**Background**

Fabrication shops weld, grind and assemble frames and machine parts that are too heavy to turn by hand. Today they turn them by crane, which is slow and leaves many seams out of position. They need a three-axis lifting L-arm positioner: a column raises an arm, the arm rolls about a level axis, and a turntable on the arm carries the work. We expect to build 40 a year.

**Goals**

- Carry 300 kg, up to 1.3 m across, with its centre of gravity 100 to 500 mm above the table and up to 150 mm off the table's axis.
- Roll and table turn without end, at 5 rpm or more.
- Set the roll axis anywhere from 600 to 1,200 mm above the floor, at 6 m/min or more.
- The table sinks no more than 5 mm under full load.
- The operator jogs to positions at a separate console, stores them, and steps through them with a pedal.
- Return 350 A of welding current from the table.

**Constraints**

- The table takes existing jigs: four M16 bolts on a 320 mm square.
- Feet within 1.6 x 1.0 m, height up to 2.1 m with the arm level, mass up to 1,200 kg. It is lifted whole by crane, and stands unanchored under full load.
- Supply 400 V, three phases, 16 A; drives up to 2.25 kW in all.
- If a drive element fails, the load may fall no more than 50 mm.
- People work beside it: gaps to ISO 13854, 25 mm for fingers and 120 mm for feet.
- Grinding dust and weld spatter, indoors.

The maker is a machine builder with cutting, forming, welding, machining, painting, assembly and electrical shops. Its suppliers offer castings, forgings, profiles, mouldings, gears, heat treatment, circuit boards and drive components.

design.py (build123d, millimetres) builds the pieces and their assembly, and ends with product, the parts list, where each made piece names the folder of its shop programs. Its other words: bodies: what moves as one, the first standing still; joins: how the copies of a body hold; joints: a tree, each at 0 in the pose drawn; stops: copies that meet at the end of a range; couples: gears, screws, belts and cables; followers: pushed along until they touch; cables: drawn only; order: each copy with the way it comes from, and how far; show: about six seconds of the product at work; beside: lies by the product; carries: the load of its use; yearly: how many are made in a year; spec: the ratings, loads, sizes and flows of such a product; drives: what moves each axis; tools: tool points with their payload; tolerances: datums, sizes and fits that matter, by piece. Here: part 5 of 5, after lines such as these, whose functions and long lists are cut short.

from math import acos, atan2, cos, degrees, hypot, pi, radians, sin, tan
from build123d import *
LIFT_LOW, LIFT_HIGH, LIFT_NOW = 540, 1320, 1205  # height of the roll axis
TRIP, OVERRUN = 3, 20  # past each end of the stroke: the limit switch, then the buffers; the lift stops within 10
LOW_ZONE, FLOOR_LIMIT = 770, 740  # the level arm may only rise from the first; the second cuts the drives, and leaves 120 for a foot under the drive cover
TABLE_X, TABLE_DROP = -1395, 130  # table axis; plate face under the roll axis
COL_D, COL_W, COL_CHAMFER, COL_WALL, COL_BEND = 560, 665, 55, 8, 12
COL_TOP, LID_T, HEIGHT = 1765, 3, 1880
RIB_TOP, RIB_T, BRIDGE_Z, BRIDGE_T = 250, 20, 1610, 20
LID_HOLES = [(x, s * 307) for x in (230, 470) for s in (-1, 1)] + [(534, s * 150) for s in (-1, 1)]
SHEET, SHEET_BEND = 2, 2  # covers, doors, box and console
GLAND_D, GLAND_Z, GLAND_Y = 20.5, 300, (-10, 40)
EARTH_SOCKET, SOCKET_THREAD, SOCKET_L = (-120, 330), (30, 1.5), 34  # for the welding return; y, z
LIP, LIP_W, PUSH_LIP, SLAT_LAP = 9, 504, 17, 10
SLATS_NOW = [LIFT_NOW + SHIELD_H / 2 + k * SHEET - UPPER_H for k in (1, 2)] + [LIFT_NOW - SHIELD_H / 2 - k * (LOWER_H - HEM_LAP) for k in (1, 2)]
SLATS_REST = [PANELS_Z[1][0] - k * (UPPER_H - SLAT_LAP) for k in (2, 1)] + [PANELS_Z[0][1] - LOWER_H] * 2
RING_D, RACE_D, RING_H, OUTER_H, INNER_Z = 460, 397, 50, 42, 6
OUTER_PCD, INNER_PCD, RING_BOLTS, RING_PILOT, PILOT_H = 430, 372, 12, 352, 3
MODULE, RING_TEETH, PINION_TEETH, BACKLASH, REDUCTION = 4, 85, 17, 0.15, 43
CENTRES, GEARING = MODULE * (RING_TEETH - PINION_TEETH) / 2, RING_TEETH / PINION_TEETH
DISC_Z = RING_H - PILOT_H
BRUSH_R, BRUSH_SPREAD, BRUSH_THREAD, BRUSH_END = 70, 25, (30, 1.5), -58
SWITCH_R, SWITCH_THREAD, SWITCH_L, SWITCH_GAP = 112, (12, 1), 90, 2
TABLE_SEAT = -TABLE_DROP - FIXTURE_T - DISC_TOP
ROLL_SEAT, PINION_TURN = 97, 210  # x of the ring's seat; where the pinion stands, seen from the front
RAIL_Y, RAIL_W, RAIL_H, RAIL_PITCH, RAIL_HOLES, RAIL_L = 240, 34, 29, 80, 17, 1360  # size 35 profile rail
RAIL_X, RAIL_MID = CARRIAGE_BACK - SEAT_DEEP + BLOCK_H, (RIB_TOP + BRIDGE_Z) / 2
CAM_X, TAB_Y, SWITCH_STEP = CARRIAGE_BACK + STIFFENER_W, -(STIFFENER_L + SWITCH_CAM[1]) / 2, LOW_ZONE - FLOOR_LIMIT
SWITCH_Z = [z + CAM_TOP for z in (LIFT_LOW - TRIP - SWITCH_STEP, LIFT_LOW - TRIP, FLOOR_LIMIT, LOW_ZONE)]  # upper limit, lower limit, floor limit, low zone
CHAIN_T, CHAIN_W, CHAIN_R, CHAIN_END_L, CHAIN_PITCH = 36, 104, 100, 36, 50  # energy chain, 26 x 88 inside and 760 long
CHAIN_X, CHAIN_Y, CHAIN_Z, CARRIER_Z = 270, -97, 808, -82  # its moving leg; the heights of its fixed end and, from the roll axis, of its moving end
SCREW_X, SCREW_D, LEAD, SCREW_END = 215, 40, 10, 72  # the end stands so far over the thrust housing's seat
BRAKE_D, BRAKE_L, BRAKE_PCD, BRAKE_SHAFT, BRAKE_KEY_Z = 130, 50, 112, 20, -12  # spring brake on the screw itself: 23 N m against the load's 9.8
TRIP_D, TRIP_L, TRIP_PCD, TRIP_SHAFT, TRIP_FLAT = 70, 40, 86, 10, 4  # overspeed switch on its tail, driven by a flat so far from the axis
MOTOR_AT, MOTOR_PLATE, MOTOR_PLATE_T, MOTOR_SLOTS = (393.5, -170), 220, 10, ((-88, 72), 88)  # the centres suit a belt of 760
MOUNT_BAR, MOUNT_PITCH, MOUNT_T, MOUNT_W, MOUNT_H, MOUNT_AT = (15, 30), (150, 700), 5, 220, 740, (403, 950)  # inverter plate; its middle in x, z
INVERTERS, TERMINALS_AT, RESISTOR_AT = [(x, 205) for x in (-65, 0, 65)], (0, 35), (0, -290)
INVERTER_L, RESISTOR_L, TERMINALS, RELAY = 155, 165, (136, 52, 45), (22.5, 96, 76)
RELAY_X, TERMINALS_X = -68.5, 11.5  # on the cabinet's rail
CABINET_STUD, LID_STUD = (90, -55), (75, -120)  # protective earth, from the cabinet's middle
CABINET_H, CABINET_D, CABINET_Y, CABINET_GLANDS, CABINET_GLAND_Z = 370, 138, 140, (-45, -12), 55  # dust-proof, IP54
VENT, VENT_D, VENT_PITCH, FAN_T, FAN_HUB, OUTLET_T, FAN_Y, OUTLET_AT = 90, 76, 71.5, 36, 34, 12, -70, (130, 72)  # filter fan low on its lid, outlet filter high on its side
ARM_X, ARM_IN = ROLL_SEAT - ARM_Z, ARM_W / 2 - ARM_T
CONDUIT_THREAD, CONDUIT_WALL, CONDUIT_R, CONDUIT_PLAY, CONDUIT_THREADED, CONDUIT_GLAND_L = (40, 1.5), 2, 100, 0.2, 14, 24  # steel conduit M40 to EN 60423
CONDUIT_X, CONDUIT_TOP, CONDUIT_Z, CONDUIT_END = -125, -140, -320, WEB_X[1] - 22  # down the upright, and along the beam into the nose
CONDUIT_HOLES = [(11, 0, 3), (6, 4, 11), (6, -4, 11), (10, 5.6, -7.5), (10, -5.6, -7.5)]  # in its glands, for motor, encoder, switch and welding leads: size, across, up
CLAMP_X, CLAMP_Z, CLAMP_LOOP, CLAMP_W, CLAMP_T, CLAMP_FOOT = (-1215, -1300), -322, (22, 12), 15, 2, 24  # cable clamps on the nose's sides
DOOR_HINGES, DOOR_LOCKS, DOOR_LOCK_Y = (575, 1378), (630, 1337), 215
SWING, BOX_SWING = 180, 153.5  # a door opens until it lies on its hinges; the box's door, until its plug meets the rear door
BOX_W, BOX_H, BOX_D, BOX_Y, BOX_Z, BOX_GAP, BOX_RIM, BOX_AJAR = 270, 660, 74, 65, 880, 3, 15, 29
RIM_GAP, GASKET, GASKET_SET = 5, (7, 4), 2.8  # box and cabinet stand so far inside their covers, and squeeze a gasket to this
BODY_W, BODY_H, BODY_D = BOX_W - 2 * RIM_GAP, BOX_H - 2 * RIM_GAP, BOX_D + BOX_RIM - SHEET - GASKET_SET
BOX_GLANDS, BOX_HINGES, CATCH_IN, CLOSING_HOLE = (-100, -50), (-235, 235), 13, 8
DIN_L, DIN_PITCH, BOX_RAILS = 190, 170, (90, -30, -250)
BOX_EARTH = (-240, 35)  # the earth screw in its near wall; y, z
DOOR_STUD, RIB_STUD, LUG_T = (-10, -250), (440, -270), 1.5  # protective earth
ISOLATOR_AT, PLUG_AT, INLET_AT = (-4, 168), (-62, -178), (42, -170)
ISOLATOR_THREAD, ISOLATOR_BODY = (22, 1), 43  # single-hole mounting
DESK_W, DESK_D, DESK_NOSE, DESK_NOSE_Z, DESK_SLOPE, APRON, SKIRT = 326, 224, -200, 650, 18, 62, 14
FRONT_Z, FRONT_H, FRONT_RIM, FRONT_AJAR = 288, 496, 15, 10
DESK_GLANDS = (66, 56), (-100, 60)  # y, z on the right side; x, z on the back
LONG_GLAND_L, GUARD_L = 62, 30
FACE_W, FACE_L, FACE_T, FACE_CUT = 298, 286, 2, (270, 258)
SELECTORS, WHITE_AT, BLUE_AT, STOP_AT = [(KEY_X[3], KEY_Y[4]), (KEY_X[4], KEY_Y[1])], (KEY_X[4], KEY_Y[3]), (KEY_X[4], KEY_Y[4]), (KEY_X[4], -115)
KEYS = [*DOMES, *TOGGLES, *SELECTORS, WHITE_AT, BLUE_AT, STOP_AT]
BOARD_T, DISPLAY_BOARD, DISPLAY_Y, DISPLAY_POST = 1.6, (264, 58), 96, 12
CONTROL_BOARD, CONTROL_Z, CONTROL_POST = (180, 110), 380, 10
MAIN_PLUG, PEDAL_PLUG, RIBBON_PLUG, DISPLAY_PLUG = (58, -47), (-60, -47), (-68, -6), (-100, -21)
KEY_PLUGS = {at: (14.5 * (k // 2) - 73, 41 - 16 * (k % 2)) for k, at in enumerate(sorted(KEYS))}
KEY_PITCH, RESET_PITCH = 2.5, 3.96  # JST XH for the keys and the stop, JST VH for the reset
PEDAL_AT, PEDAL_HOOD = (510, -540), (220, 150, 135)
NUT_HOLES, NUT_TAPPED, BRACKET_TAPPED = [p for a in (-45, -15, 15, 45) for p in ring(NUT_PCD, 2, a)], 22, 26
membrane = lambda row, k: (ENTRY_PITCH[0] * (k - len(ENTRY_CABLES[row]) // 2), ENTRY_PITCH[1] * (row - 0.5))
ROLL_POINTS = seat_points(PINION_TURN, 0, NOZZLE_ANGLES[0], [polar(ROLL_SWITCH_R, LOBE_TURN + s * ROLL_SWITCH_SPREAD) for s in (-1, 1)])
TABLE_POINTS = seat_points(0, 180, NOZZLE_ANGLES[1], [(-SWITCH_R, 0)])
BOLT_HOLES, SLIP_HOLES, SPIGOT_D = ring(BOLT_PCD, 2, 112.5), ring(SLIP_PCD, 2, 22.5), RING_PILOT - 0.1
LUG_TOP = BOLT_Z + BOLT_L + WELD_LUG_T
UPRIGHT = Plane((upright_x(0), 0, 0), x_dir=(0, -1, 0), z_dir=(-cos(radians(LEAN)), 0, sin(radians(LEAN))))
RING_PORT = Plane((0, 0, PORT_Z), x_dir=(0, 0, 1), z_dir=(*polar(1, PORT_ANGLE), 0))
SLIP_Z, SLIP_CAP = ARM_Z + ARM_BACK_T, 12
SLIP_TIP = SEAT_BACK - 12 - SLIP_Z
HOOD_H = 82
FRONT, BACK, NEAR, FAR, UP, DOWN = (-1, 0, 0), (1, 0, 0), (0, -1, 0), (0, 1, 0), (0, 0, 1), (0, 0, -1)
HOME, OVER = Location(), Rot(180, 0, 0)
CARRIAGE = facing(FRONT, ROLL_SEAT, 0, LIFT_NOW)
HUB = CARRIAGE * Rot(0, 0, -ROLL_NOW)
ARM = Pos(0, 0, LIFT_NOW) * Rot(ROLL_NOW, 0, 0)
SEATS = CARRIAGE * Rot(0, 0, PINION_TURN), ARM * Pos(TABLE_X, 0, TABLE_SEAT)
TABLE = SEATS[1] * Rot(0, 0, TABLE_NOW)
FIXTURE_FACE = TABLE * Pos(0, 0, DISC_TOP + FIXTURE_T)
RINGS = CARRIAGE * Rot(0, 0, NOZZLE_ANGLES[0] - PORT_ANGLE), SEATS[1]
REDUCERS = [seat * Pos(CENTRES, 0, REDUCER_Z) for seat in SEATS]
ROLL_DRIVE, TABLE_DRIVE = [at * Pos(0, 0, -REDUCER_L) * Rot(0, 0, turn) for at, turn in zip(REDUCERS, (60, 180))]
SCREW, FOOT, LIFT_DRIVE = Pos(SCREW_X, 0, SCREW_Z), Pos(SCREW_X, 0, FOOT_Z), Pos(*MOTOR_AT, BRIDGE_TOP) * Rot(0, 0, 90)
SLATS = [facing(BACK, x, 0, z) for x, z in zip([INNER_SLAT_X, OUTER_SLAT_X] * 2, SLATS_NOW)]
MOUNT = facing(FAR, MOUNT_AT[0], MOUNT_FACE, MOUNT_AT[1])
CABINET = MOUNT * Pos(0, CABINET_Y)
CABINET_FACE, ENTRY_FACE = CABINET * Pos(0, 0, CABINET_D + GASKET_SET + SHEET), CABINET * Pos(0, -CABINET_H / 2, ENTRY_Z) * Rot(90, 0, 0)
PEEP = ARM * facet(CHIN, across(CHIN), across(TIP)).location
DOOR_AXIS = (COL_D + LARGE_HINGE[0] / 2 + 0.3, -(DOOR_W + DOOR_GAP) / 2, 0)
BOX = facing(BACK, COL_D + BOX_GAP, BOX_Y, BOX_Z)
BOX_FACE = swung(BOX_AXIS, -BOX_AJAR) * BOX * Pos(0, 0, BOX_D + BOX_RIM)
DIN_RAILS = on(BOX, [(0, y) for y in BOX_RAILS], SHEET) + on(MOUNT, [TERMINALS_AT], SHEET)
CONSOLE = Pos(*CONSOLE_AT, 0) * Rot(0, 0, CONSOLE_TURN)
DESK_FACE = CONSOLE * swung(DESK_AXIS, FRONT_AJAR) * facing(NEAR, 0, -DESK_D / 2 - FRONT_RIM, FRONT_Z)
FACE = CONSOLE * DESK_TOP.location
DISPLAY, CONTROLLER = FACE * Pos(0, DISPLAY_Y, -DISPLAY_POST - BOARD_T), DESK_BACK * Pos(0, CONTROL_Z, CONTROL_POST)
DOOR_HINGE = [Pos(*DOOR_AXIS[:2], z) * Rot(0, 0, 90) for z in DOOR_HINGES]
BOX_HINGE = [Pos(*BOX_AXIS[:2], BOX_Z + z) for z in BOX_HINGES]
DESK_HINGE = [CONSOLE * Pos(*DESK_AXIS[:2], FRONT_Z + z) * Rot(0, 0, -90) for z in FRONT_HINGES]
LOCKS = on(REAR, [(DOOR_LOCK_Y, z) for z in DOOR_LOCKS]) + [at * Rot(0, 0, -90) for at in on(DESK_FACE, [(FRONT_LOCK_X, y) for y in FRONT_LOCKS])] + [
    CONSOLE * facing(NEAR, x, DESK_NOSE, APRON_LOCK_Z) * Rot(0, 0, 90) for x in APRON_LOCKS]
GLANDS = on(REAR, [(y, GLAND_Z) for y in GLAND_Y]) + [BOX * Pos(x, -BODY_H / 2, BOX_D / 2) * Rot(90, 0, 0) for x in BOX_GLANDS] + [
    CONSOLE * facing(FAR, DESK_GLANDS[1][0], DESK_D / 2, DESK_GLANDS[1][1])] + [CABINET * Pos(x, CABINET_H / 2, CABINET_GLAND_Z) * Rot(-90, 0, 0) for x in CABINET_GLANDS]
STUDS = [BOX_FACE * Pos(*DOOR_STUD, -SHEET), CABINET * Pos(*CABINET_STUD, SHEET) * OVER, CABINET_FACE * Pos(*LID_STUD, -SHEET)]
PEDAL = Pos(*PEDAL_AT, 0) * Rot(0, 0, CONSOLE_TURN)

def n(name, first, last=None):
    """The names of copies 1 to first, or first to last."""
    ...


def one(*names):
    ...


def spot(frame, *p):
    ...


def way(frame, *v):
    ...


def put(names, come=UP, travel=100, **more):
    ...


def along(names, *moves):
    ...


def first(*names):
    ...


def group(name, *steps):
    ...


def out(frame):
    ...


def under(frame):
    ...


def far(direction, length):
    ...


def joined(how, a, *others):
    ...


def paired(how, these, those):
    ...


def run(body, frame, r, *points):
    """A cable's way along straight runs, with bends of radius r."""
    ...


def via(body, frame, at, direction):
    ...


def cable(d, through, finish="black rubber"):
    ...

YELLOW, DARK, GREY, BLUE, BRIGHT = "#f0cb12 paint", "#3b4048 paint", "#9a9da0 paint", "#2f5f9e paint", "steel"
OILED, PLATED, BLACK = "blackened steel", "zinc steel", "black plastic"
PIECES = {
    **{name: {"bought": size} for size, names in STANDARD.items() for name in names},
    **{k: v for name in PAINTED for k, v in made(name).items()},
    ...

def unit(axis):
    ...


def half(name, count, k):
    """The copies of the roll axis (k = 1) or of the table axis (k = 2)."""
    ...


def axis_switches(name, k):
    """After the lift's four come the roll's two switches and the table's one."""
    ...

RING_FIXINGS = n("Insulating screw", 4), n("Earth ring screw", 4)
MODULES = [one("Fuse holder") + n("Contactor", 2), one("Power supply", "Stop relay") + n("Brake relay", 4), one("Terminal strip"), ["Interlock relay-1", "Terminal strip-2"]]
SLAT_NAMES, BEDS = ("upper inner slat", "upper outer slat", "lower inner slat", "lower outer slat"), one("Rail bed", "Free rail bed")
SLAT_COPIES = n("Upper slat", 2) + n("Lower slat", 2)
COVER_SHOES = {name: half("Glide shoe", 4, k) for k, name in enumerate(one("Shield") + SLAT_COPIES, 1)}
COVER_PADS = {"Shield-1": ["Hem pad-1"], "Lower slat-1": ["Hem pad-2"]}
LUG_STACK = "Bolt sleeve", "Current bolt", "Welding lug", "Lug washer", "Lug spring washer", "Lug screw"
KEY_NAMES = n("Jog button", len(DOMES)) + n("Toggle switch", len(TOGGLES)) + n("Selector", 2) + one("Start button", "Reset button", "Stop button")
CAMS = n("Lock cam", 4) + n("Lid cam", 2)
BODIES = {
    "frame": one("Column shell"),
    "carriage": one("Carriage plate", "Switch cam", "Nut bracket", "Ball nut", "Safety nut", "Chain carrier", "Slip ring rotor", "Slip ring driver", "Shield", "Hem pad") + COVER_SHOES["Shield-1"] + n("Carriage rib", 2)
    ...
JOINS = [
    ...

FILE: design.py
    *joined("weld", n("Nose cheek", 2), "Nose front-1"), *joined("weld", "Conduit-1", "Beam web-1", "Nose web-1"), *paired("weld", n("Clamp stud", 4), sorted(n("Nose side", 2) * 2)),
    *joined("weld", n("Drive cover wall", 2), "Drive cover bottom-1"), ["Drive cover wall-1", "Drive cover wall-2", "weld"],
    *joined("weld", n("Door hinge leaf", 3, 4), "Rear door-1"), *joined("weld", n("Box spacer", 4) + n("Hinge pad", 2) + n("Catch tab", 2), "Box-1"),
    *paired("weld", n("Box hinge leaf", 2), n("Hinge pad", 2)), *paired("glue", one("Box gasket", "Cabinet gasket") + n("Brush shroud", 2), one("Box door", "Cabinet lid") + n("Earth ring", 2)),
    *joined("weld", n("Box hinge leaf", 3, 4) + one("Earth stud"), "Box door-1"), *joined("weld", n("Console hinge leaf", 3, 4), "Console door-1"),
    *joined("weld", one("Console floor", "Console back", "Console chin"), "Console left side-1", "Console right side-1"), *joined("weld", "Console floor-1", "Console back-1", "Console chin-1"),
    *paired("glue", one("Console lid gasket", "Console door gasket"), one("Console lid", "Console door")),
    *joined("weld", n("Lock keeper", 3, 5), "Console left side-1"), *joined("weld", ["Lock keeper-6"] + n("Console hinge leaf", 2), "Console right side-1"),
    *joined("weld", n("Panel stud", 6) + n("Display post", 4), "Control panel-1"), ["Display filter-1", "Control panel-1", "glue"],
    *paired("press", n("Stop pin", 4) + n("Short stop pin", 2), one("Left edge strip", "Right edge strip") * 3), ["Neck dowel-1", "Neck-1", "press"], *joined("press", n("Fixture dowel", 2), "Table disc-1"),
    *paired("press", n("Key", 2), one("Lift rotor", "Ball screw")),
    *joined("press", n("Thrust bearing inner", 2) + one("Foot bearing inner", "Brake key"), "Ball screw-1"),
    *joined("press", n("Clinch nut", 4), "Rear door-1"), *joined("press", n("Rail stud", 6), "Box-1"),
    *joined("press", n("Standoff", 6) + n("Console lid nut", 2), "Console back-1"),
    *paired("press", n("Door hinge pin", 2) + n("Small hinge pin", 4), n("Door hinge leaf", 2) + n("Box hinge leaf", 2) + n("Console hinge leaf", 2)),
    *[[name, f"Mounting rail-{k}", "clamp"] for k, names in enumerate(MODULES, 1) for name in names],
    *joined("press", n("Closing screw", 2), "Box door-1")]


def hinge(name, on_body, moves, frame, **more):
    return {"name": name, "type": "hinge", "on": on_body, "moves": moves, "at": spot(frame, 0, 0, 0), "axis": out(frame), **more}


def slide(name, moves, at, span):
    return {"name": name, "type": "slide", "on": "frame", "moves": moves, "at": at, "axis": list(UP), "range": span}


# From buffer to buffer. The lowest part of the stroke is for work on the rolled arm: with the arm near level, the interlock relay ends the stroke at LOW_ZONE, and again at FLOOR_LIMIT.
LIFT_RANGE = [LIFT_LOW - OVERRUN - LIFT_NOW, LIFT_HIGH + OVERRUN - LIFT_NOW]
JOINTS = [
    slide("lift", "carriage", [RAIL_X, 0, LIFT_NOW], LIFT_RANGE),
    hinge("roll", "carriage", "arm", CARRIAGE * OVER), hinge("table", "arm", "table", SEATS[1]),
    hinge("screw", "frame", "screw", SCREW), hinge("lift rotor", "frame", "lift rotor", LIFT_DRIVE),
    hinge("roll pinion", "carriage", "roll pinion", REDUCERS[0] * OVER), hinge("roll rotor", "carriage", "roll rotor", ROLL_DRIVE * OVER),
    hinge("table pinion", "arm", "table pinion", REDUCERS[1]), hinge("table rotor", "arm", "table rotor", TABLE_DRIVE),
    *[slide(name, name, spot(at, 0, 0, 0), [rest - now, LIFT_RANGE[1] + SLAT_LAP]) for name, at, now, rest in zip(SLAT_NAMES, SLATS, SLATS_NOW, SLATS_REST)],
    hinge("rear door", "frame", "rear door", DOOR_HINGE[0], range=[-SWING, 0], after={"lock 1": 90, "lock 2": 90}, holds_by="hand"),
    hinge("box door", "rear door", "box door", BOX_HINGE[0], range=[BOX_AJAR - BOX_SWING, BOX_AJAR], holds_by="hand"),  # shut, its two closing screws hold it
    hinge("console door", "frame", "console door", DESK_HINGE[0], range=[-FRONT_AJAR, SWING - FRONT_AJAR], holds_by="hand"),
    *[hinge(f"lock {k}", body, f"lock {k}", LOCKS[k - 1], range=sorted([0, turn]), holds_by=[f"Lock spindle-{k}", f"Lock barrel-{k}"])
      for k, (body, turn) in enumerate([("rear door", 90)] * 2 + [("console door", -90)] * 2 + [("frame", -90), ("frame", 90)], 1)]]
COUPLES = [
    {"follows": "screw", "drive": "lift", "ratio": -360 / LEAD, "between": ["Ball screw-1", "Ball nut-1"], "unit": True},
    {"follows": "lift rotor", "drive": "screw", "between": ["Motor pulley-1", "Screw pulley-1"], "belt": "Belt-1"},
    *[c for k, (axis, name) in enumerate((("roll", "Roll"), ("table", "Table")), 1) for c in (
        {"follows": f"{axis} pinion", "drive": axis, "ratio": GEARING, "between": [f"Pinion-{k}", f"Slewing ring inner-{k}"]},
        {"follows": f"{axis} rotor", "drive": f"{axis} pinion", "ratio": -REDUCTION, "between": [f"{name} cycloid disc-1", f"{name} reducer shaft-1"], "unit": True})]]


def axis_steps(axis, k, seat):
    """Pinion and slewing ring go on the seat plate's face; gearmotor, brushes, switch and gear nipple go on from its back, and come off that way."""
    return [put(unit(axis), under(seat), 500), put(half("Reducer screw", 4, k), under(seat), 450), put(f"Pinion-{k}", out(seat)), put(f"End washer-{k}", out(seat)), put(f"Pinion screw-{k}", out(seat)),
            put([f"Slewing ring outer-{k}", f"Slewing ring inner-{k}"], out(seat)), put(half("Ring screw", RING_BOLTS, k), out(seat)), put(f"Grease nipple-{k}", out(RINGS[k - 1] * RING_PORT.location), 30),
            *[put([holder, brush], under(seat), 200) for holder, brush in zip(half("Brush holder", 2, k), half("Brush", 2, k))],
            put([*axis_switches("Proximity switch", k), f"Gear nipple-{k}"], under(seat), 200), put(axis_switches("Switch nut", k), under(seat), 200)]


def disc_steps(name, k, frame, *between):
    return group(name, first(f"{name}-1"), *[put(names, under(frame)) for names in (*between, f"Earth ring-{k}", RING_FIXINGS[k - 1], f"Brush shroud-{k}")])


def lock_steps(k):
    return [put([f"Lock barrel-{k}", f"Lock spindle-{k}"], out(LOCKS[k - 1])), put(f"Lock nut-{k}", under(LOCKS[k - 1]), 40)]


def cam_steps(k, depth, *moves):
    return [along(name, far(under(LOCKS[k - 1]), depth), *moves) for name in (CAMS[k - 1], f"Cam screw-{k}")]


def earth_steps(k):
    return [put(f"Earth {part}-{k}", under(STUDS[k - 1])) for part in ("stud", "lug", "nut")]


def cover_steps(name):
    return group(name, first(name), put(COVER_SHOES[name][:2], NEAR, 30), put(COVER_SHOES[name][2:], FAR, 30), *[put(pad, UP, 40) for pad in COVER_PADS.get(name, [])])


def rail_steps(k):
    return group(f"rail {k}", first(f"Mounting rail-{k}"), *[put(name, way(DIN_RAILS[k - 1], 1, 0, 0), 250) for name in MODULES[k - 1]])


ARM_UP, ARM_DOWN, ARM_NEAR, ARM_FAR = out(ARM), under(ARM), way(ARM, *NEAR), way(ARM, *FAR)
DESK_FRONT, DESK_REAR, DESK_LEFT, DESK_RIGHT = [way(CONSOLE, *v) for v in (NEAR, FAR, FRONT, BACK)]
ORDER = [
    # base and column are welded
    first("Leg-1"), put(n("Cross tube", 2), FAR), put("Leg-2", FAR), put(n("Leg cap", 2), FRONT), put(n("Leg cap", 3, 4), BACK), put(n("Foot pad", 4), DOWN), put("Base plate-1"),
    put("Column shell-1"), put("Lower rib-1", UP, 1600), put(BEDS, UP, 1600), put(n("Gusset", 4), UP, 1200), put(n("Strip bed", 2), FRONT),
    put(n("Switch tab", 2), BACK, 60), along(n("Plate bar", 2), (0, 300, 0), (-600, 0, 0)),
    put(n("Lock keeper", 2), FRONT, 60), put(n("Door hinge leaf", 2), BACK), put("Bridge-1", UP, 200), put("Jack lug-1", UP, 200), put("Top frame-1"),
    # electrics in the column
    *[along(name, (0, 0, 100), (0, 270, 0), (-600, 0, 0)) for name in ("Earth lug-5", "Bonding screw-1")],
    *[rail_steps(k) for k in (1, 2, 3, 4)],
    group("cabinet", first("Cabinet-1"), put(n("Catch tab", 3, 4), FAR), *earth_steps(2), put("Cable entry-1", DOWN), put(n("Entry screw", 4), DOWN), put(n("Entry nut", 4), UP, 30),
          put(n("Gland", 6, 7), UP), put(n("Gland nut", 6, 7), DOWN, 30), put("Outlet filter-1", BACK), put(n("Filter screw", 5, 8), FRONT, 30)),
    group("cabinet lid", first("Cabinet lid-1"), *earth_steps(3), put("Cabinet gasket-1", NEAR), put("Filter fan-1", FAR), put(n("Filter screw", 4), NEAR)),
    group("inverters", first("Inverter plate-1"), put("@cabinet", FAR), put(n("Inverter", 3) + one("Braking resistor", "Chain bracket"), FAR, 200), put("@rail 4", FAR, 200),
          put(n("Device screw", 8) + n("Chain bracket screw", 2) + n("Mounting rail screw", 2), FAR, 300), put("Chain end-1", FRONT), put(n("Chain end screw", 2), FRONT),
          put("@cabinet lid", FAR), put(n("Cabinet screw", 2), FAR)),
    along("@inverters", (0, 200, 0), (-600, 0, 0)), along(n("Plate screw", 4), (0, 300, 0), (-600, 0, 0)),
    put(n("Proximity switch", 4), FRONT, 300), along(n("Switch nut", 4), (70, 0, 0), (0, 150, 0), (-400, 0, 0)), put(n("Switch nut", 8, 11), FRONT, 300),
    put(n("Buffer", 2), UP, 30), put(n("Buffer", 3, 4), DOWN, 30),
    put(n("Gland", 2) + one("Earth socket"), BACK), put(n("Gland nut", 2) + one("Earth socket nut"), FRONT, 600),
    # rear door with the box
    group("box", first("Box-1"), put(n("Box spacer", 4), FRONT), put(n("Catch tab", 2), BACK), put(n("Hinge pad", 2), NEAR), put(n("Box hinge leaf", 2), NEAR), put(n("Rail stud", 6), FRONT),
          put("Bonding screw-2", NEAR), put("Earth lug-4", FAR, 30), put("Earth nut-4", FAR, 30),
          *[put(f"@rail {k}", BACK) for k in (1, 2, 3)], put(n("Rail nut", 6), BACK), put(n("Gland", 3, 4), DOWN), put(n("Gland nut", 3, 4), UP, 20)),
    group("door", first("Rear door-1"), put(n("Door hinge leaf", 3, 4), BACK), put(n("Clinch nut", 4), FRONT), put("@box", BACK), put(n("Box screw", 4), BACK), *lock_steps(1), *lock_steps(2)),
    {**along("@door", (0, 0, 1), (150, 0, 0)), "turn": {"at": list(DOOR_AXIS), "axis": list(UP), "angle": -90}}, put(n("Door hinge pin", 2), UP, 70),
    *[step for k in (1, 2) for step in cam_steps(k, 40, (0, -DOOR_LOCK_Y, 0), (-600, 0, 0))],
    group("box door", first("Box door-1"), put(n("Box hinge leaf", 3, 4), way(BOX_FACE, -1, 0, 0)), *earth_steps(1),
          put(one("Isolator", "Box gasket"), under(BOX_FACE)), put(one("Isolator nut") + n("Closing screw", 2), out(BOX_FACE)), put(one("Isolator plate", "Isolator knob"), out(BOX_FACE)),
          put("Knob screw-1", out(BOX_FACE)), put(one("Console socket", "Console plug", "Mains inlet"), out(BOX_FACE)), put(n("Socket screw", 8), out(BOX_FACE), 120), put(n("Socket nut", 8), under(BOX_FACE))),
    put("@box door", out(BOX_FACE)), put(n("Small hinge pin", 2), UP, 45),
    # lift
    put(n("Rail", 2), FRONT, 250), put(n("Rail screw", 2 * RAIL_HOLES), FRONT, 250), put(["Runner block-1", "Runner block-3"], UP, 900), put(["Runner block-2", "Runner block-4"], UP, 500),
    put(n("Block nipple", 2), NEAR, 30), put(n("Block nipple", 3, 4), FAR, 30),
    group("screw", first("Ball screw-1", "Ball nut-1", "Safety nut-1"), put("Nut bracket-1", UP, 450), put(n("Nut screw", len(NUT_HOLES)), DOWN, 60),
          put(one("Foot bearing inner", "Foot bearing outer"), DOWN), put("Circlip-1", DOWN), put("Foot housing-1", DOWN), put("Thrust housing-1", UP, 150),
          put(one("Thrust bearing inner", "Thrust bearing outer"), UP, 150), put(["Thrust bearing inner-2", "Thrust bearing outer-2"], UP, 150), put("Bearing nut-1"), put("Bearing cap-1"),
          put(n("Cap screw", 4)), put(["Key-2", "Brake key-1", "Grease nipple-4"], BACK), put(one("Screw brake", "Screw brake disc"), DOWN, 150), put(n("Brake screw", 3), DOWN),
          put(one("Overspeed switch", "Flyweights"), DOWN), put(n("Overspeed screw", 2), DOWN)),
    along("@screw", (0, 0, 3), (-350, 0, 0)), put(n("Housing screw", 4), UP, 200), put(n("Foot screw", 4), UP, 60), put("Screw pulley-1", UP, 150), put("Set screw-2", NEAR, 30),
    group("lift motor", first(*one("Lift stator", "Lift rotor", "Lift brake", "Lift encoder")), put("Motor plate-1"), put(n("Motor screw", 4)), put("Key-1", FAR, 150), put("Motor pulley-1"),
          put("Set screw-1", BACK, 150)),
    put("@lift motor", UP, 500), put(n("Motor plate washer", 4), UP, 200), put(n("Motor plate screw", 4), UP, 200),
    {"put": ["Belt-1"], "in_place": "wound"},  # endless: with the motor slid in, it is laid round the small pulley and slipped over the large one
    group("jack", first("Jack bolt-1"), put("Jack nut-1", BACK, 70)), put("@jack", FRONT, 60),
    # carriage
    group("carriage", first("Carriage plate-1"), put(n("Carriage rib", 2), BACK), put("Switch cam-1", BACK), *axis_steps("Roll", 1, SEATS[0]),
          put(one("Slip ring driver", "Chain carrier") + ["Grease nipple-3"], BACK, 200), put(n("Driver screw", 2) + n("Carrier screw", 2), BACK, 200), put("Chain end-2", BACK), put(n("Chain end screw", 3, 4), BACK)),
    put("@carriage", FRONT, 550), put(n("Block screw", 16) + n("Bracket screw", 4), FRONT, 200), put(n("Shield post", 4), FRONT, 150),
    disc_steps("Hub flange", 1, HUB, "Insulator-1"), put("@Hub flange", FRONT, 200), put(half("Disc screw", RING_BOLTS, 1), FRONT, 150),
    # covers
    *[cover_steps(name) for name in COVER_SHOES],
    group("covers", first("Left edge strip-1"), put(["Stop pin-1", "Stop pin-3", "Short stop pin-1"], FRONT), *[put(f"@{name}", FAR, 600) for name in COVER_SHOES],
          put("Right edge strip-1", FAR), put(["Stop pin-2", "Stop pin-4", "Short stop pin-2"], FRONT)),
    put("@covers", FRONT, 150), put(n("Shield screw", 4), FRONT), put(one("Lower front panel", "Upper front panel"), FRONT), put(n("Strip screw", 12), FRONT),
    put("Column lid-1", UP, 150), put(n("Lid screw", len(LID_HOLES)) + n("Eye plug", 2)), group("hood", first("Hood-1"), put("Hood side-1", NEAR), put("Hood side-2", FAR)), put("@hood", UP, 150), put(n("Hood screw", 2)),
    # arm and table
    group("arm", first("Arm bottom-1"), put(one("Beam web", "Nose web"), ARM_UP), put("Upright front-1", ARM_UP, 600), put("Conduit-1", BACK, 1200),
          put("Knee rib-1", way(ARM * UPRIGHT.location, 0, 1, 0), 400), put("Arm back-1", BACK),
          put("Arm side-1", ARM_NEAR), put("Arm side-2", ARM_FAR), put("Nose side-1", ARM_NEAR), put("Nose side-2", ARM_FAR), put(n("Clamp stud", 2), ARM_FAR), put(n("Clamp stud", 3, 4), ARM_NEAR),
          put("Arm top-1", way(ARM, -0.2, 0, 1), 400), put(one("Upright top", "Nose plate"), ARM_UP), put("Nose front-1", FRONT, 300), put("Nose cheek-1", ARM_NEAR), put("Nose cheek-2", ARM_FAR),
          along("Conduit gland-1", far(ARM_UP, -CONDUIT_TOP), (-300, 0, 0)), along("Conduit gland-2", (-150, 0, 0), far(ARM_DOWN, 200)),
          *[along(half(name, 2, k), far(inward, 100), far(ARM_DOWN, 200)) for name in ("Cable clamp", "Clamp nut") for k, inward in ((1, ARM_FAR), (2, ARM_NEAR))],
          *axis_steps("Table", 2, SEATS[1]), put("Nose cover-1", out(PEEP)), put(n("Nose cover screw", 4), out(PEEP))),
    group("neck", first("Neck-1"), put("Neck dowel-1", FRONT)), put("@neck", FRONT, 150), put("@arm", FRONT, 150), put(n("Arm screw", 8), FRONT, 250), put(["Eye plug-3", "Small eye plug-1"], ARM_UP),
    *[put(n(name, 2), FRONT, 300) for name in LUG_STACK], put(one("Slip ring stator", "Slip ring rotor"), FRONT, 350), put(n("Slip ring screw", 2), FRONT, 200),
    put("Port cover-1", out(ARM * UPRIGHT.location)), put(n("Port screw", 4), out(ARM * UPRIGHT.location)),
    put("Hatch cover-1", ARM_DOWN), put(n("Hatch screw", 4), ARM_DOWN),
    group("drive cover", first("Drive cover bottom-1"), put("Drive cover wall-1", ARM_UP), put("Drive cover wall-2", ARM_UP, 250)), put("@drive cover", ARM_DOWN, 250),
    put(n("Drive cover screw", 4), ARM_DOWN, 250),
    disc_steps("Table disc", 2, TABLE), put("@Table disc", ARM_UP), put(half("Disc screw", RING_BOLTS, 2) + n("Fixture dowel", 2), ARM_UP), put("Fixture plate-1", ARM_UP),
    put(n("Fixture screw", 4) + one("Port plug"), ARM_UP), put("Welding jig-1", ARM_UP), put(n("Jig bolt", 4), ARM_UP),
    # console
    group("panel", first("Control panel-1"), put(n("Panel stud", 6) + n("Display post", 4), under(FACE)), put("Display filter-1", under(FACE)), put(KEY_NAMES, out(FACE)),
          put(n("Button nut", len(KEYS)), under(FACE)), put("Display board-1", under(FACE)), put(n("Board screw", 4), under(FACE))),
    group("lid", first("Console lid-1"), put("Console lid gasket-1", way(CONSOLE, 0, 1, -1), 60), put("@panel", out(FACE)), put(n("Panel nut", 6), under(FACE)), *lock_steps(5), *lock_steps(6)),
    group("console door", first("Console door-1"), put(n("Console hinge leaf", 3, 4), way(DESK_FACE, 1, 0, 0)), put("Console door gasket-1", under(DESK_FACE)),
          *lock_steps(3), *lock_steps(4), *cam_steps(3, 40), *cam_steps(4, 40)),
    group("console", first("Console floor-1"), put("Console back-1", DESK_REAR), put(n("Console lid nut", 2), DESK_FRONT), put("Console left side-1", DESK_LEFT), put("Console right side-1", DESK_RIGHT),
          put(n("Lock keeper", 3, 4), DESK_FRONT), put("Console chin-1", DESK_FRONT), put(n("Lock keeper", 5, 6)), put(n("Console hinge leaf", 2), DESK_RIGHT), put(n("Standoff", 6), DESK_REAR), put("Console foot-1", DOWN),
          put(n("Floor screw", 4), UP, 60), put(one("Console gland", "Bend guard"), DESK_RIGHT), put("Console gland nut-1", DESK_LEFT, 30), put("Gland-5", DESK_REAR),
          put("Gland nut-5", DESK_FRONT, 30), put("Controller board-1", DESK_FRONT, 250), put(n("Board screw", 5, 10), DESK_FRONT, 250),
          put("@lid"), put(n("Console lid screw", 2), DESK_REAR), *[step for k in (5, 6) for step in cam_steps(k, 110, (0, 0, -300), far(DESK_FRONT, 300))],
          along("@console door", (0, 0, 1), far(out(DESK_FACE), 150)), put(n("Small hinge pin", 3, 4), UP, 45)),
    put("@console", UP, 100), put("Foot pedal-1")]

LIFTED, FLOOR_CABLE = Pos(0, 0, LIFT_NOW), 17
POWER, SIGNAL, EARTH = "#d9741c plastic", "#7d8084 plastic", "green-yellow plastic"
STRIP_FOOT, INVERTER_FOOT, INVERTER_TOP = MOUNT_AT[1] + TERMINALS_AT[1] - 22, *[MOUNT_AT[1] + INVERTERS[0][1] + s * INVERTER_L / 2 for s in (-1, 1)]

FIXED_X, SPREAD_Z, SLIP_FRONT, SLIP_REAR = CHAIN_X + 2 * CHAIN_R, CHAIN_Z + 54, ROLL_SEAT - SLIP_Z - SLIP_CAP, ROLL_SEAT - SLIP_Z - SLIP_TIP
LIFT_GLAND, ENCODER_GLAND = [spot(at, 0, 0, 0)[:2] for at in GLANDS[5:]]
LUG_X, TERMINAL_X = ROLL_SEAT - LUG_TOP, ROLL_SEAT - BRUSH_END
BOX_STRIP, BOX_LUG = BOX_RAILS[2] + TERMINALS[1] / 2, 2 * SHEET - BODY_W / 2
BOARD_FACE = DESK_D / 2 - CONTROL_POST - BOARD_T
RELAY_SIDE, RELAY_MID = MOUNT_AT[0] - RELAY_X - RELAY[0] / 2, MOUNT_AT[1] + TERMINALS_AT[1]
CLAMP_Y = ARM_IN - CLAMP_T - CLAMP_LOOP[1] / 2
BRUSH_X, BRUSH_Y = TABLE_X + TABLE_POINTS["brushes"][0][0], TABLE_POINTS["brushes"][0][1]


def laid(body, frame, d, *points, finish="black rubber"):
    """A cable that stays on one body."""
    return cable(d, run(body, frame, 3.1 * d, *points), finish)


def in_box(d, *points):
    return laid("rear door", BOX, d, *points)


def on_floor(*points):
    """Lies on the floor in a smooth curve."""
    p = [Vector(x, y, FLOOR_CABLE / 2) for x, y in points]
    return [stop for a, at, b in zip(p, p[1:], p[2:]) for stop in via("frame", HOME, at, (b - at).normalized() + (at - a).normalized())]


def box_to_column(k, d, *inside):
    """Hangs in a loop from the box's gland k, so that the rear door can open."""
    y, x = GLAND_Y[k], 620 - 14 * k
    return via("rear door", GLANDS[2 + k], (0, 0, 24), UP) + run(
        "frame", HOME, 3.1 * d, (x - 10, 35 * k, 455), (x, 165 + 20 * k, 350), (x, 165 + 20 * k, 150), (x + 30, y, 150), (x + 30, y, GLAND_Z), *inside)


def entry(row, k):
    """Where a cable pierces the entry plate."""
    return tuple(spot(ENTRY_FACE, *membrane(row, k), 0)[:2])


def riser(k):
    """Up the column, clear of the braking resistor, and into the cabinet to its terminals."""
    x, y = entry(0, k)
    return (x, -225, 480), (x, -225, 720), (x, y, 790), (x, y, STRIP_FOOT)


def in_chain(d, dy, fixed, moving, finish="black rubber"):
    """A cable that runs unbroken through the energy chain, so far from its middle; fixed, moving: its ways before and after."""
    y = CHAIN_Y + dy
    return cable(d, run("frame", HOME, 3.1 * d, *fixed, (FIXED_X, y, SPREAD_Z), (FIXED_X, y, CHAIN_Z - CHAIN_END_L / 2))
                 + run("carriage", LIFTED, 3.1 * d, (CHAIN_X, y, CARRIER_Z - CHAIN_END_L / 2), (CHAIN_X, y, moving[0][2]), *moving), finish)


def from_inverter(k):
    x, y = entry(1, k)
    return (x + 11, y, INVERTER_FOOT), (x, y, STRIP_FOOT + 50), (x, y, SPREAD_Z)


def from_relay(k):
    """The lead of switch k, from the interlock relay down and out of the cabinet. The first two come from its foot, the others from its side."""
    x, y = entry(min(k, 1), max(k - 1, 0))
    z = RELAY_MID + 10 * (k - 3.5)
    ways = [(x, y, RELAY_MID - RELAY[1] / 2)], [(x, y, RELAY_MID - 22)], [(RELAY_SIDE, y, z), (x - 9, y, z - 14), (x, y, z - 48)], [(RELAY_SIDE, y, z), (x, y, z)]
    return *ways[min(k, 3)], (x, y, SPREAD_Z)


def to_lift_switch(k, z):
    x, y, low, tip = from_relay(k)[-1][0], 8 * k - 214, 800 + 8 * k, CAM_X + SWITCH_GAP + SWITCH_L
    return laid("frame", HOME, 5, *from_relay(k), (x, y, low), (tip + 18, y, low), (tip + 18, y, z - 20), (tip + 18, TAB_Y, z), (tip, TAB_Y, z), finish=SIGNAL)


def in_conduit(d, hole, before, drop, clamp, *after, finish="black rubber"):
    """A cable through both glands of the conduit. before: its way to the height at which it drops into the upper one; clamp: where it leaves the line of the nose's clamps; after: its way from there."""
    _, y, up = CONDUIT_HOLES[hole]
    x, z, end = CONDUIT_X - up, CONDUIT_Z + up, CONDUIT_END - CONDUIT_GLAND_L
    turn = end - 37 + (y if clamp[1] > 0 else -y)
    return cable(d, run("arm", ARM, 3.1 * d, *before, (x, y, drop), (x, y, CONDUIT_TOP + CONDUIT_GLAND_L)) + run("arm", ARM, CONDUIT_R - up, (x, y, CONDUIT_TOP), (x, y, z), (CONDUIT_END, y, z))
                 + run("arm", ARM, 3.1 * d, (end, y, z), (turn, y, z), (turn, *clamp[1:]), clamp, *after), finish)


# Rails
#   400 V 3N~ 16 A: mains inlet, isolator, fuses of 10 A, two contactors in series, terminal strip, power cable, the cabinet's terminal strip, three inverters (1.1 kW, 3.3 A, 5.3 A peak).
#   230 V: one phase and neutral; from the fuses to the power supply, and from behind the contactors to the four brake rectifiers (120 W). Their relays break the DC side, so a brake shuts in 0.06 s.
#   560 V DC: the inverters' links, joined, so that the one braking resistor serves all three.
#   24 V 4 A: the power supply, ahead of the contactors; for the two safety relays, the coils, the inverters' control boards with their encoders, the switches, the cabinet's fan and the console (2.5 A).
#   5 V 1 A: the converter on the controller board; for the controller and the displays.
#   Welding return 400 A: earth socket, 2 x 35 mm2 in the energy chain, two brushes, the roll's insulated earth ring, two current bolts, 2 x 35 mm2 in the arm, two brushes, earth ring, table.
#     Only the table's ring touches steel, so no bearing lies beside this way.
# Loads
#   Lift motor and brake: inverter 1 and brake relay 1, lift cable 6 x 1.5 mm2. Screw brake: brake relay 4, a cable of its own. Braking resistor: the chopper of inverter 1.
#   Roll motor and brake: inverter 2 and brake relay 2, roll cable 6 x 1.5 mm2 through the energy chain.
#   Table motor and brake: inverter 3 and brake relay 3, table cable 6 x 1.5 mm2 through the energy chain and the slip ring.
#   Filter fan: a plugged lead from the cabinet's terminals. Its 25 m3/h take the inverters' 90 W away at a rise of 11 K.
#   Encoders and the table's home switch: screened leads of their own, the same ways, to the inverters' inputs, which the controller reads by RS-485 through the control and console cables.
#     The encoders are absolute and stay powered in a stop, so no axis has to be homed; the mark only checks the table's.
#   Stop button, overspeed switch, the resistor's thermostat and an output of the interlock relay: in series on the stop relay, which drops both contactors and all four brakes.
#     The reset button restarts it with a pulse of 0.25 to 2 s; held or stuck, it does nothing, and it bridges nothing. If the belt breaks, the overspeed switch shuts the screw brake within 30 of fall.
#   Interlock relay: the lift's four switches and the roll's two each have a lead and an input of their own. Each permits only while it sees its cam, so a cut lead or a loose switch forbids.
#     Its outputs go to the safe inputs of the lift's inverter (up, down) and of the roll's (torque off, with its brake), and to the stop relay. The end limits each bar their own direction.
#     First channel: with the low-zone switch free and either roll switch free (under 69 degrees), down and roll are barred, and the lift may only rise. The controller stops 10 before that.
#     Second channel: with the floor limit's switch free and both roll switches free (under 61 degrees), the stop relay drops. A reset then gives 5 s of up alone, at a safely limited 20 mm/s.
#     Switches that disagree with their order along the cam or the lobe lock the relay out.
#   Buttons, selectors and the pedal's two contacts: filtered 24 V inputs of the controller board. Displays: its flat cable.
CABLES = [
    # in the box
    laid("box door", BOX_FACE, 9, (INLET_AT[0] + 17, INLET_AT[1], -9), (110, INLET_AT[1], -9), (110, ISOLATOR_AT[1], -30), (ISOLATOR_AT[0] + ISOLATOR_BODY / 2, ISOLATOR_AT[1], -30)),
    cable(9, run("box door", BOX_FACE, 28, (ISOLATOR_AT[0] - ISOLATOR_BODY / 2, ISOLATOR_AT[1], -30), (-112, ISOLATOR_AT[1], -14), (-112, 215, -14)) + run("rear door", BOX, 28, (-50, 215, 25), (-50, 132, 25))),
    cable(9, run("box door", BOX_FACE, 28, (PLUG_AT[0] - 17, PLUG_AT[1], -9), (-112, PLUG_AT[1], -9), (-112, -135, -14)) + run("rear door", BOX, 28, (-50, -135, 25), (-50, BOX_STRIP, 25))),
    in_box(5, (-40, 48, 25), (-40, 30, 25), (-6, 30, 25), (-6, 52, 25)), in_box(5, (4, 128, 20), (4, 148, 20), (52, 148, 20), (52, 128, 20)),
    in_box(5, (62, 52, 25), (62, 32, 25), (105, 32, 25), (105, -190, 25), (64, -190, 25), (64, BOX_STRIP, 25)), in_box(4, (-68, 48, 15), (-68, 15, 15)),
    in_box(3, (-20, -75, 35), (-20, -95, 35), (0, -95, 35), (0, -78, 35)), in_box(3, (3, 18, 40), (3, 52, 40)), in_box(3, (11, 18, 45), (11, 35, 45), (40, 35, 45), (40, 52, 45)),
    *[in_box(4, (x, y, 20), (x, BOX_STRIP, 20)) for x, y in ((-32, -75), (9, -78), (24, -68), (40, -68), (52, -68))], in_box(4, (70, -68, 12), (70, -120, 12), (58, BOX_STRIP, 12)),
    laid("box door", BOX_FACE, 3, (INLET_AT[0], INLET_AT[1] - 25, -5), (INLET_AT[0], DOOR_STUD[1], -4), (DOOR_STUD[0] + 7, DOOR_STUD[1], -4), finish=EARTH),
    cable(3, run("box door", BOX_FACE, 10, (DOOR_STUD[0] - 7, DOOR_STUD[1], -4), (-118, DOOR_STUD[1], -8), (-118, -215, -8))
          + run("rear door", BOX, 10, (-112, -160, BOX_EARTH[1]), (BOX_LUG, -190, BOX_EARTH[1]), (BOX_LUG, BOX_EARTH[0] + 7, BOX_EARTH[1])), EARTH),
    laid("rear door", BOX, 3, (BOX_LUG, BOX_EARTH[0], BOX_EARTH[1] - 7), (BOX_LUG, BOX_EARTH[0], 12), (-90, -200, 12), (-64, -200, 12), (-64, BOX_STRIP, 12), finish=EARTH),
    # from the box into the column
    cable(9, run("rear door", BOX, 28, (-TERMINALS[0] / 2, BOX_RAILS[2], BOX_D / 2), (BOX_GLANDS[0], BOX_RAILS[2], BOX_D / 2), (BOX_GLANDS[0], -300, BOX_D / 2))
          + box_to_column(0, 9, (518, GLAND_Y[0], GLAND_Z), (518, -225, GLAND_Z), (518, -225, 380), *riser(2))),
    cable(12, via("rear door", BOX, (BOX_GLANDS[1], BOX_STRIP - TERMINALS[1], BOX_D / 2), NEAR) + box_to_column(1, 12, (500, GLAND_Y[1], GLAND_Z), (500, -195, GLAND_Z), (446, -195, 380), *riser(3))),
    # in the column
    laid("frame", HOME, 3, (RIB_STUD[0], RIB_STUD[1] + 7, RIB_TOP + 2), (entry(0, 4)[0], -225, RIB_TOP + 2), *riser(4), finish=EARTH),
    laid("frame", HOME, 6, (entry(0, 5)[0], -290, MOUNT_AT[1] + RESISTOR_AT[1] + 30), (entry(0, 5)[0], -290, 730), *riser(5)[2:]),
    *[laid("frame", HOME, d, (SCREW_X + r, 0, z), (entry(0, k)[0], 0, z), (entry(0, k)[0], -225, z), *riser(k)) for k, d, r, z in ((6, 6, BRAKE_D / 2, 210), (7, 5, TRIP_D / 2, 176))],
    *[to_lift_switch(k, z) for k, z in enumerate(SWITCH_Z[::-1])],
    # in the cabinet: the interlock relay to the inverters of lift and roll and to the terminals, the earth leads of cabinet and lid, the inverters' supply, the fan, the DC link
    laid("frame", DIN_RAILS[3], 4, (RELAY_X - 4, 22, 66), (RELAY_X - 4, INVERTER_FOOT - RELAY_MID, 66), finish=SIGNAL),
    laid("frame", DIN_RAILS[3], 4, (RELAY_X + 5, 22, 68), (RELAY_X + 5, 62, 68), (-15, 62, 68), (-15, INVERTER_FOOT - RELAY_MID, 68), finish=SIGNAL),
    laid("frame", DIN_RAILS[3], 4, (RELAY_X, RELAY[1] / 2, 10), (RELAY_X, 65, 10), (-25, 65, 10), (-25, TERMINALS[1] / 2, 10), finish=SIGNAL),
    laid("frame", CABINET, 3, (CABINET_STUD[0] - 7, CABINET_STUD[1], 4), (68, CABINET_STUD[1], 15), (68, TERMINALS_AT[1] + TERMINALS[1] / 2 - CABINET_Y, 15), finish=EARTH),
    laid("frame", CABINET, 3, (LID_STUD[0] - 7, LID_STUD[1], CABINET_D + GASKET_SET - 2), (-10, -150, 128), (-10, -150, 90), (26, LID_STUD[1], 90), (26, LID_STUD[1], SHEET + TERMINALS[2]), finish=EARTH),
    *[laid("frame", HOME, 11, (MOUNT_AT[0] - x * 0.6, -272, STRIP_FOOT + 44), (MOUNT_AT[0] - x * 0.8, -256, INVERTER_FOOT)) for x, _ in INVERTERS],
    laid("frame", MOUNT, 3, (46, TERMINALS_AT[1] + 15, SHEET + TERMINALS[2]), (46, TERMINALS_AT[1] + 15, 90), (10, CABINET_Y + FAN_Y, 100), (10, CABINET_Y + FAN_Y, CABINET_D + GASKET_SET + SHEET + 4)),
    *[laid("frame", HOME, 5, (x, -190, INVERTER_TOP), (x, -190, INVERTER_TOP + 16), (x - 50, -190, INVERTER_TOP + 16), (x - 50, -190, INVERTER_TOP)) for x in (462, 396)],
    laid("frame", HOME, 11, (*LIFT_GLAND, INVERTER_TOP), (*LIFT_GLAND, 1340), (510, -215, 1420), (510, -70, 1560), (MOTOR_AT[0] + 40, -70, 1560), finish=POWER),
    laid("frame", HOME, 6, (440, ENCODER_GLAND[1], INVERTER_TOP), (*ENCODER_GLAND, 1252), (*ENCODER_GLAND, 1318), (460, -150, 1318), (445, -95, 1318), (MOTOR_AT[0], -95, 1318), (MOTOR_AT[0], -128, 1318), finish=SIGNAL),
    # through the energy chain: the roll's switches, encoder and motor, the table's signals and motor, and the welding return
    *[in_chain(5, dy, from_relay(k), [(175, -x, 60), (175, -x, z), (ROLL_SEAT - RING_H + SWITCH_GAP + SWITCH_L, -x, z)], SIGNAL) for k, dy, (x, z) in zip((4, 5), (-41, -35), ROLL_POINTS["switch"])],
    in_chain(6, -28, from_inverter(5), [(362, -125, -38), (362, 20, -38), (470.5, 20, -68), (470.5, 75.8, -68)], SIGNAL),
    in_chain(11, -17, from_inverter(6), [(345, -75, -28), (345, 10, -110), (300, 10, -165), (300, 78, -165)], POWER),
    in_chain(8, -3, from_inverter(7), [(200, -55, 9), (165, 0, 9), (SLIP_REAR, 0, 9)], SIGNAL),
    in_chain(11, 11, from_inverter(8), [(205, -45, -5), (168, 0, -5), (SLIP_REAR, 0, -5)], POWER),
    *[in_chain(10, dy, [(COL_D - SOCKET_L, EARTH_SOCKET[0], EARTH_SOCKET[1] + s * 5), (487 + s * 5, EARTH_SOCKET[0], EARTH_SOCKET[1] + s * 5), (505 + s * 6, s * 8, 420), (505, s * 8, SPREAD_Z)],
               [(200, -x, z), (TERMINAL_X, -x, z)]) for s, dy, (x, z) in zip((-1, 1), (26, 38), ROLL_POINTS["brushes"])],
    *[cable(CHAIN_T, via("frame", HOME, (FIXED_X, y, CHAIN_Z - CHAIN_END_L / 2), DOWN) + via("carriage", LIFTED, (CHAIN_X, y, CARRIER_Z - CHAIN_END_L / 2), UP), BLACK)
      for y in [CHAIN_Y + k * (CHAIN_W - CHAIN_T) / 2 for k in (-1, 0, 1)]],
    # in the arm: the table's motor, encoder and switch, and the welding return
    in_conduit(11, 0, [(SLIP_FRONT, 0, -6)], -6, (-1355, -CLAMP_Y, CLAMP_Z + 5), (-1355, -20, CLAMP_Z + 5), (-1355, -20, -378), finish=POWER),
    in_conduit(6, 1, [(SLIP_FRONT, 4, 10)], 10, (-1330, CLAMP_Y, CLAMP_Z + 2.5), (-1330, 60, CLAMP_Z + 2.5), (-1330, 60, -560.5), (-1330, 0, -560.5), (-1301, 0, -560.5), finish=SIGNAL),
    in_conduit(5, 2, [(SLIP_FRONT, -4, 10)], 10, (-1400, CLAMP_Y, CLAMP_Z + 8), (TABLE_X - SWITCH_R, 45, -302), (TABLE_X - SWITCH_R, 0, -302),
               (TABLE_X - SWITCH_R, 0, TABLE_SEAT + DISC_Z - SWITCH_GAP - SWITCH_L)),
    *[in_conduit(10, hole, [(LUG_X, -x + s * 8, z - 5), (-100, s * 32, z - 28)], -99, (-1370, s * CLAMP_Y, CLAMP_Z - 5.5), (BRUSH_X, s * BRUSH_Y, CLAMP_Z - 5.5),
                 (BRUSH_X, s * BRUSH_Y, TABLE_SEAT + BRUSH_END)) for s, hole, (x, z) in zip((1, -1), (3, 4), BOLT_HOLES)],
    # console
    cable(FLOOR_CABLE, via("box door", BOX_FACE, (*PLUG_AT, HOOD_H + 20), UP) + via("frame", HOME, (792, -30, 540), DOWN) + via("frame", HOME, (783, -40, 200), (0, -0.2, -1))
          + on_floor((780, -60), (815, -260), (900, -500), (1019, -616), (1118, -640), (1214, -591), (1281, -470), (1290, -350), (1207, -204), (1057, -32), (1006, 84), (1050, 235), (1180, 345),
                     (1400, 260), (1450, -200), (1306, -580), (1268, -720), (1245, -810))
          + via("frame", CONSOLE, (DESK_W / 2 + LONG_GLAND_L + GUARD_L + 53, DESK_GLANDS[0][0] + 53, 50), (0, -1, 0.2))
          + run("frame", CONSOLE, 53, (DESK_W / 2 + LONG_GLAND_L + GUARD_L, *DESK_GLANDS[0]), (MAIN_PLUG[0], *DESK_GLANDS[0]), (MAIN_PLUG[0], 40, 200), (MAIN_PLUG[0], 40, CONTROL_Z + MAIN_PLUG[1]),
                (MAIN_PLUG[0], BOARD_FACE, CONTROL_Z + MAIN_PLUG[1]))),
    cable(6, via("frame", PEDAL, (PEDAL_HOOD[0] / 2, 0, 25), BACK) + run("frame", CONSOLE, 19, (DESK_GLANDS[1][0], 160, DESK_GLANDS[1][1]), (DESK_GLANDS[1][0], 75, DESK_GLANDS[1][1]),
                                                          (PEDAL_PLUG[0], 70, CONTROL_Z + PEDAL_PLUG[1]), (PEDAL_PLUG[0], BOARD_FACE, CONTROL_Z + PEDAL_PLUG[1]))),
    cable(3, via("frame", DISPLAY, (*DISPLAY_PLUG, 0), DOWN) + via("frame", CONTROLLER, (RIBBON_PLUG[0] - 20, 60, 75), NEAR) + via("frame", CONTROLLER, (*RIBBON_PLUG, BOARD_T), DOWN), GREY),
    *[cable(1.8, via("frame", FACE, (at[0] + dx, at[1], FACE_T - (40 if at == STOP_AT else 28)), DOWN)
            + run("frame", CONTROLLER, 9, (x + dx, y + 60, 65 - y), (x + dx, y, 65 - y), (x + dx, y, BOARD_T)), colour)
      for at, (x, y) in KEY_PLUGS.items() for pair in ((RESET_PITCH if at == BLUE_AT else KEY_PITCH) / 2, 1.5 * KEY_PITCH)[:1 + (at == STOP_AT)]
      for dx, colour in ((-pair, "#2f4f9e plastic"), (pair, "white plastic"))]]

product = {
    "name": "Three-axis lifting L-arm positioner, 300 kg", "yearly": 40, "pieces": PIECES, "bodies": BODIES, "joins": JOINS, "joints": JOINTS, "couples": COUPLES,
    "followers": [{"joint": name, "between": [slat, lifter], "toward": -1} for name, slat, lifter in zip(SLAT_NAMES, SLAT_COPIES, ("Shield-1", "Upper slat-1", "Hem pad-1", "Hem pad-2"))],
    "stops": [{"joint": "lift", "at": LIFT_RANGE[0], "between": ["Carriage rib-1", "Buffer-1"]}, {"joint": "lift", "at": LIFT_RANGE[1], "between": ["Carriage rib-2", "Buffer-3"]},
              *[{"joint": name, "at": rest - now, "between": [slat, pin]}
                for name, slat, now, rest, pin in zip(SLAT_NAMES, SLAT_COPIES, SLATS_NOW, SLATS_REST, ("Stop pin-1", "Short stop pin-1", "Stop pin-3", "Stop pin-3"))]],
    # 7.5 N m x 2 on a lead of 10 at 85 %; 5.1 and 2.5 N m x 215 at 92 %; the inverters give 1.6 times that for a minute; the screw's brake holds 2.3 times its load, and each motor's over 3 times
    "drives": [{"joint": "lift", "by": ["Lift stator-1", "Lift rotor-1"], "rated": 8000, "peak": 12800, "speed": 117, "brake": True},
               {"joint": "roll", "by": ["Roll stator-1", "Roll rotor-1"], "rated": 1010, "peak": 1620, "speed": 39, "brake": True},
               {"joint": "table", "by": ["Table stator-1", "Table rotor-1"], "rated": 500, "peak": 800, "speed": 39, "brake": True}],
    "tools": [{"on": "Fixture plate-1", "at": spot(FIXTURE_FACE, 0, 0, 0), "payload_kg": 300}],
    "carries": [{"on": ["Fixture plate-1"], "newtons": 2943}],
    # It stands by itself with its full load; in use, eight M16 anchors hold the pads to the floor
    "beside": ["Console foot-1", "Foot pedal-1"],
    # The two dowel holes are drilled and reamed through the fixture plate into the disc, with the plate screwed on; the two stay a pair
    "tolerances": {"together": [["Table disc", "Fixture plate"]]},
    "cables": CABLES, "order": ORDER,
    "show": [{"move": {"lift": LOW_ZONE + 10 - LIFT_NOW}, "seconds": 2}, {"move": {"table": 180}, "seconds": 1.5}, {"move": {"lift": 100}, "seconds": 2}, {"move": {"roll": 90, "table": 270}, "seconds": 2},
             {"move": {"roll": 180, "table": 360}, "seconds": 2}, {"move": {"roll": 360, "lift": 0}, "seconds": 2.5}],
    "spec": {"grams": 1081000, "size": [None, None, HEIGHT], "volts": 400, "watts": 2250}}
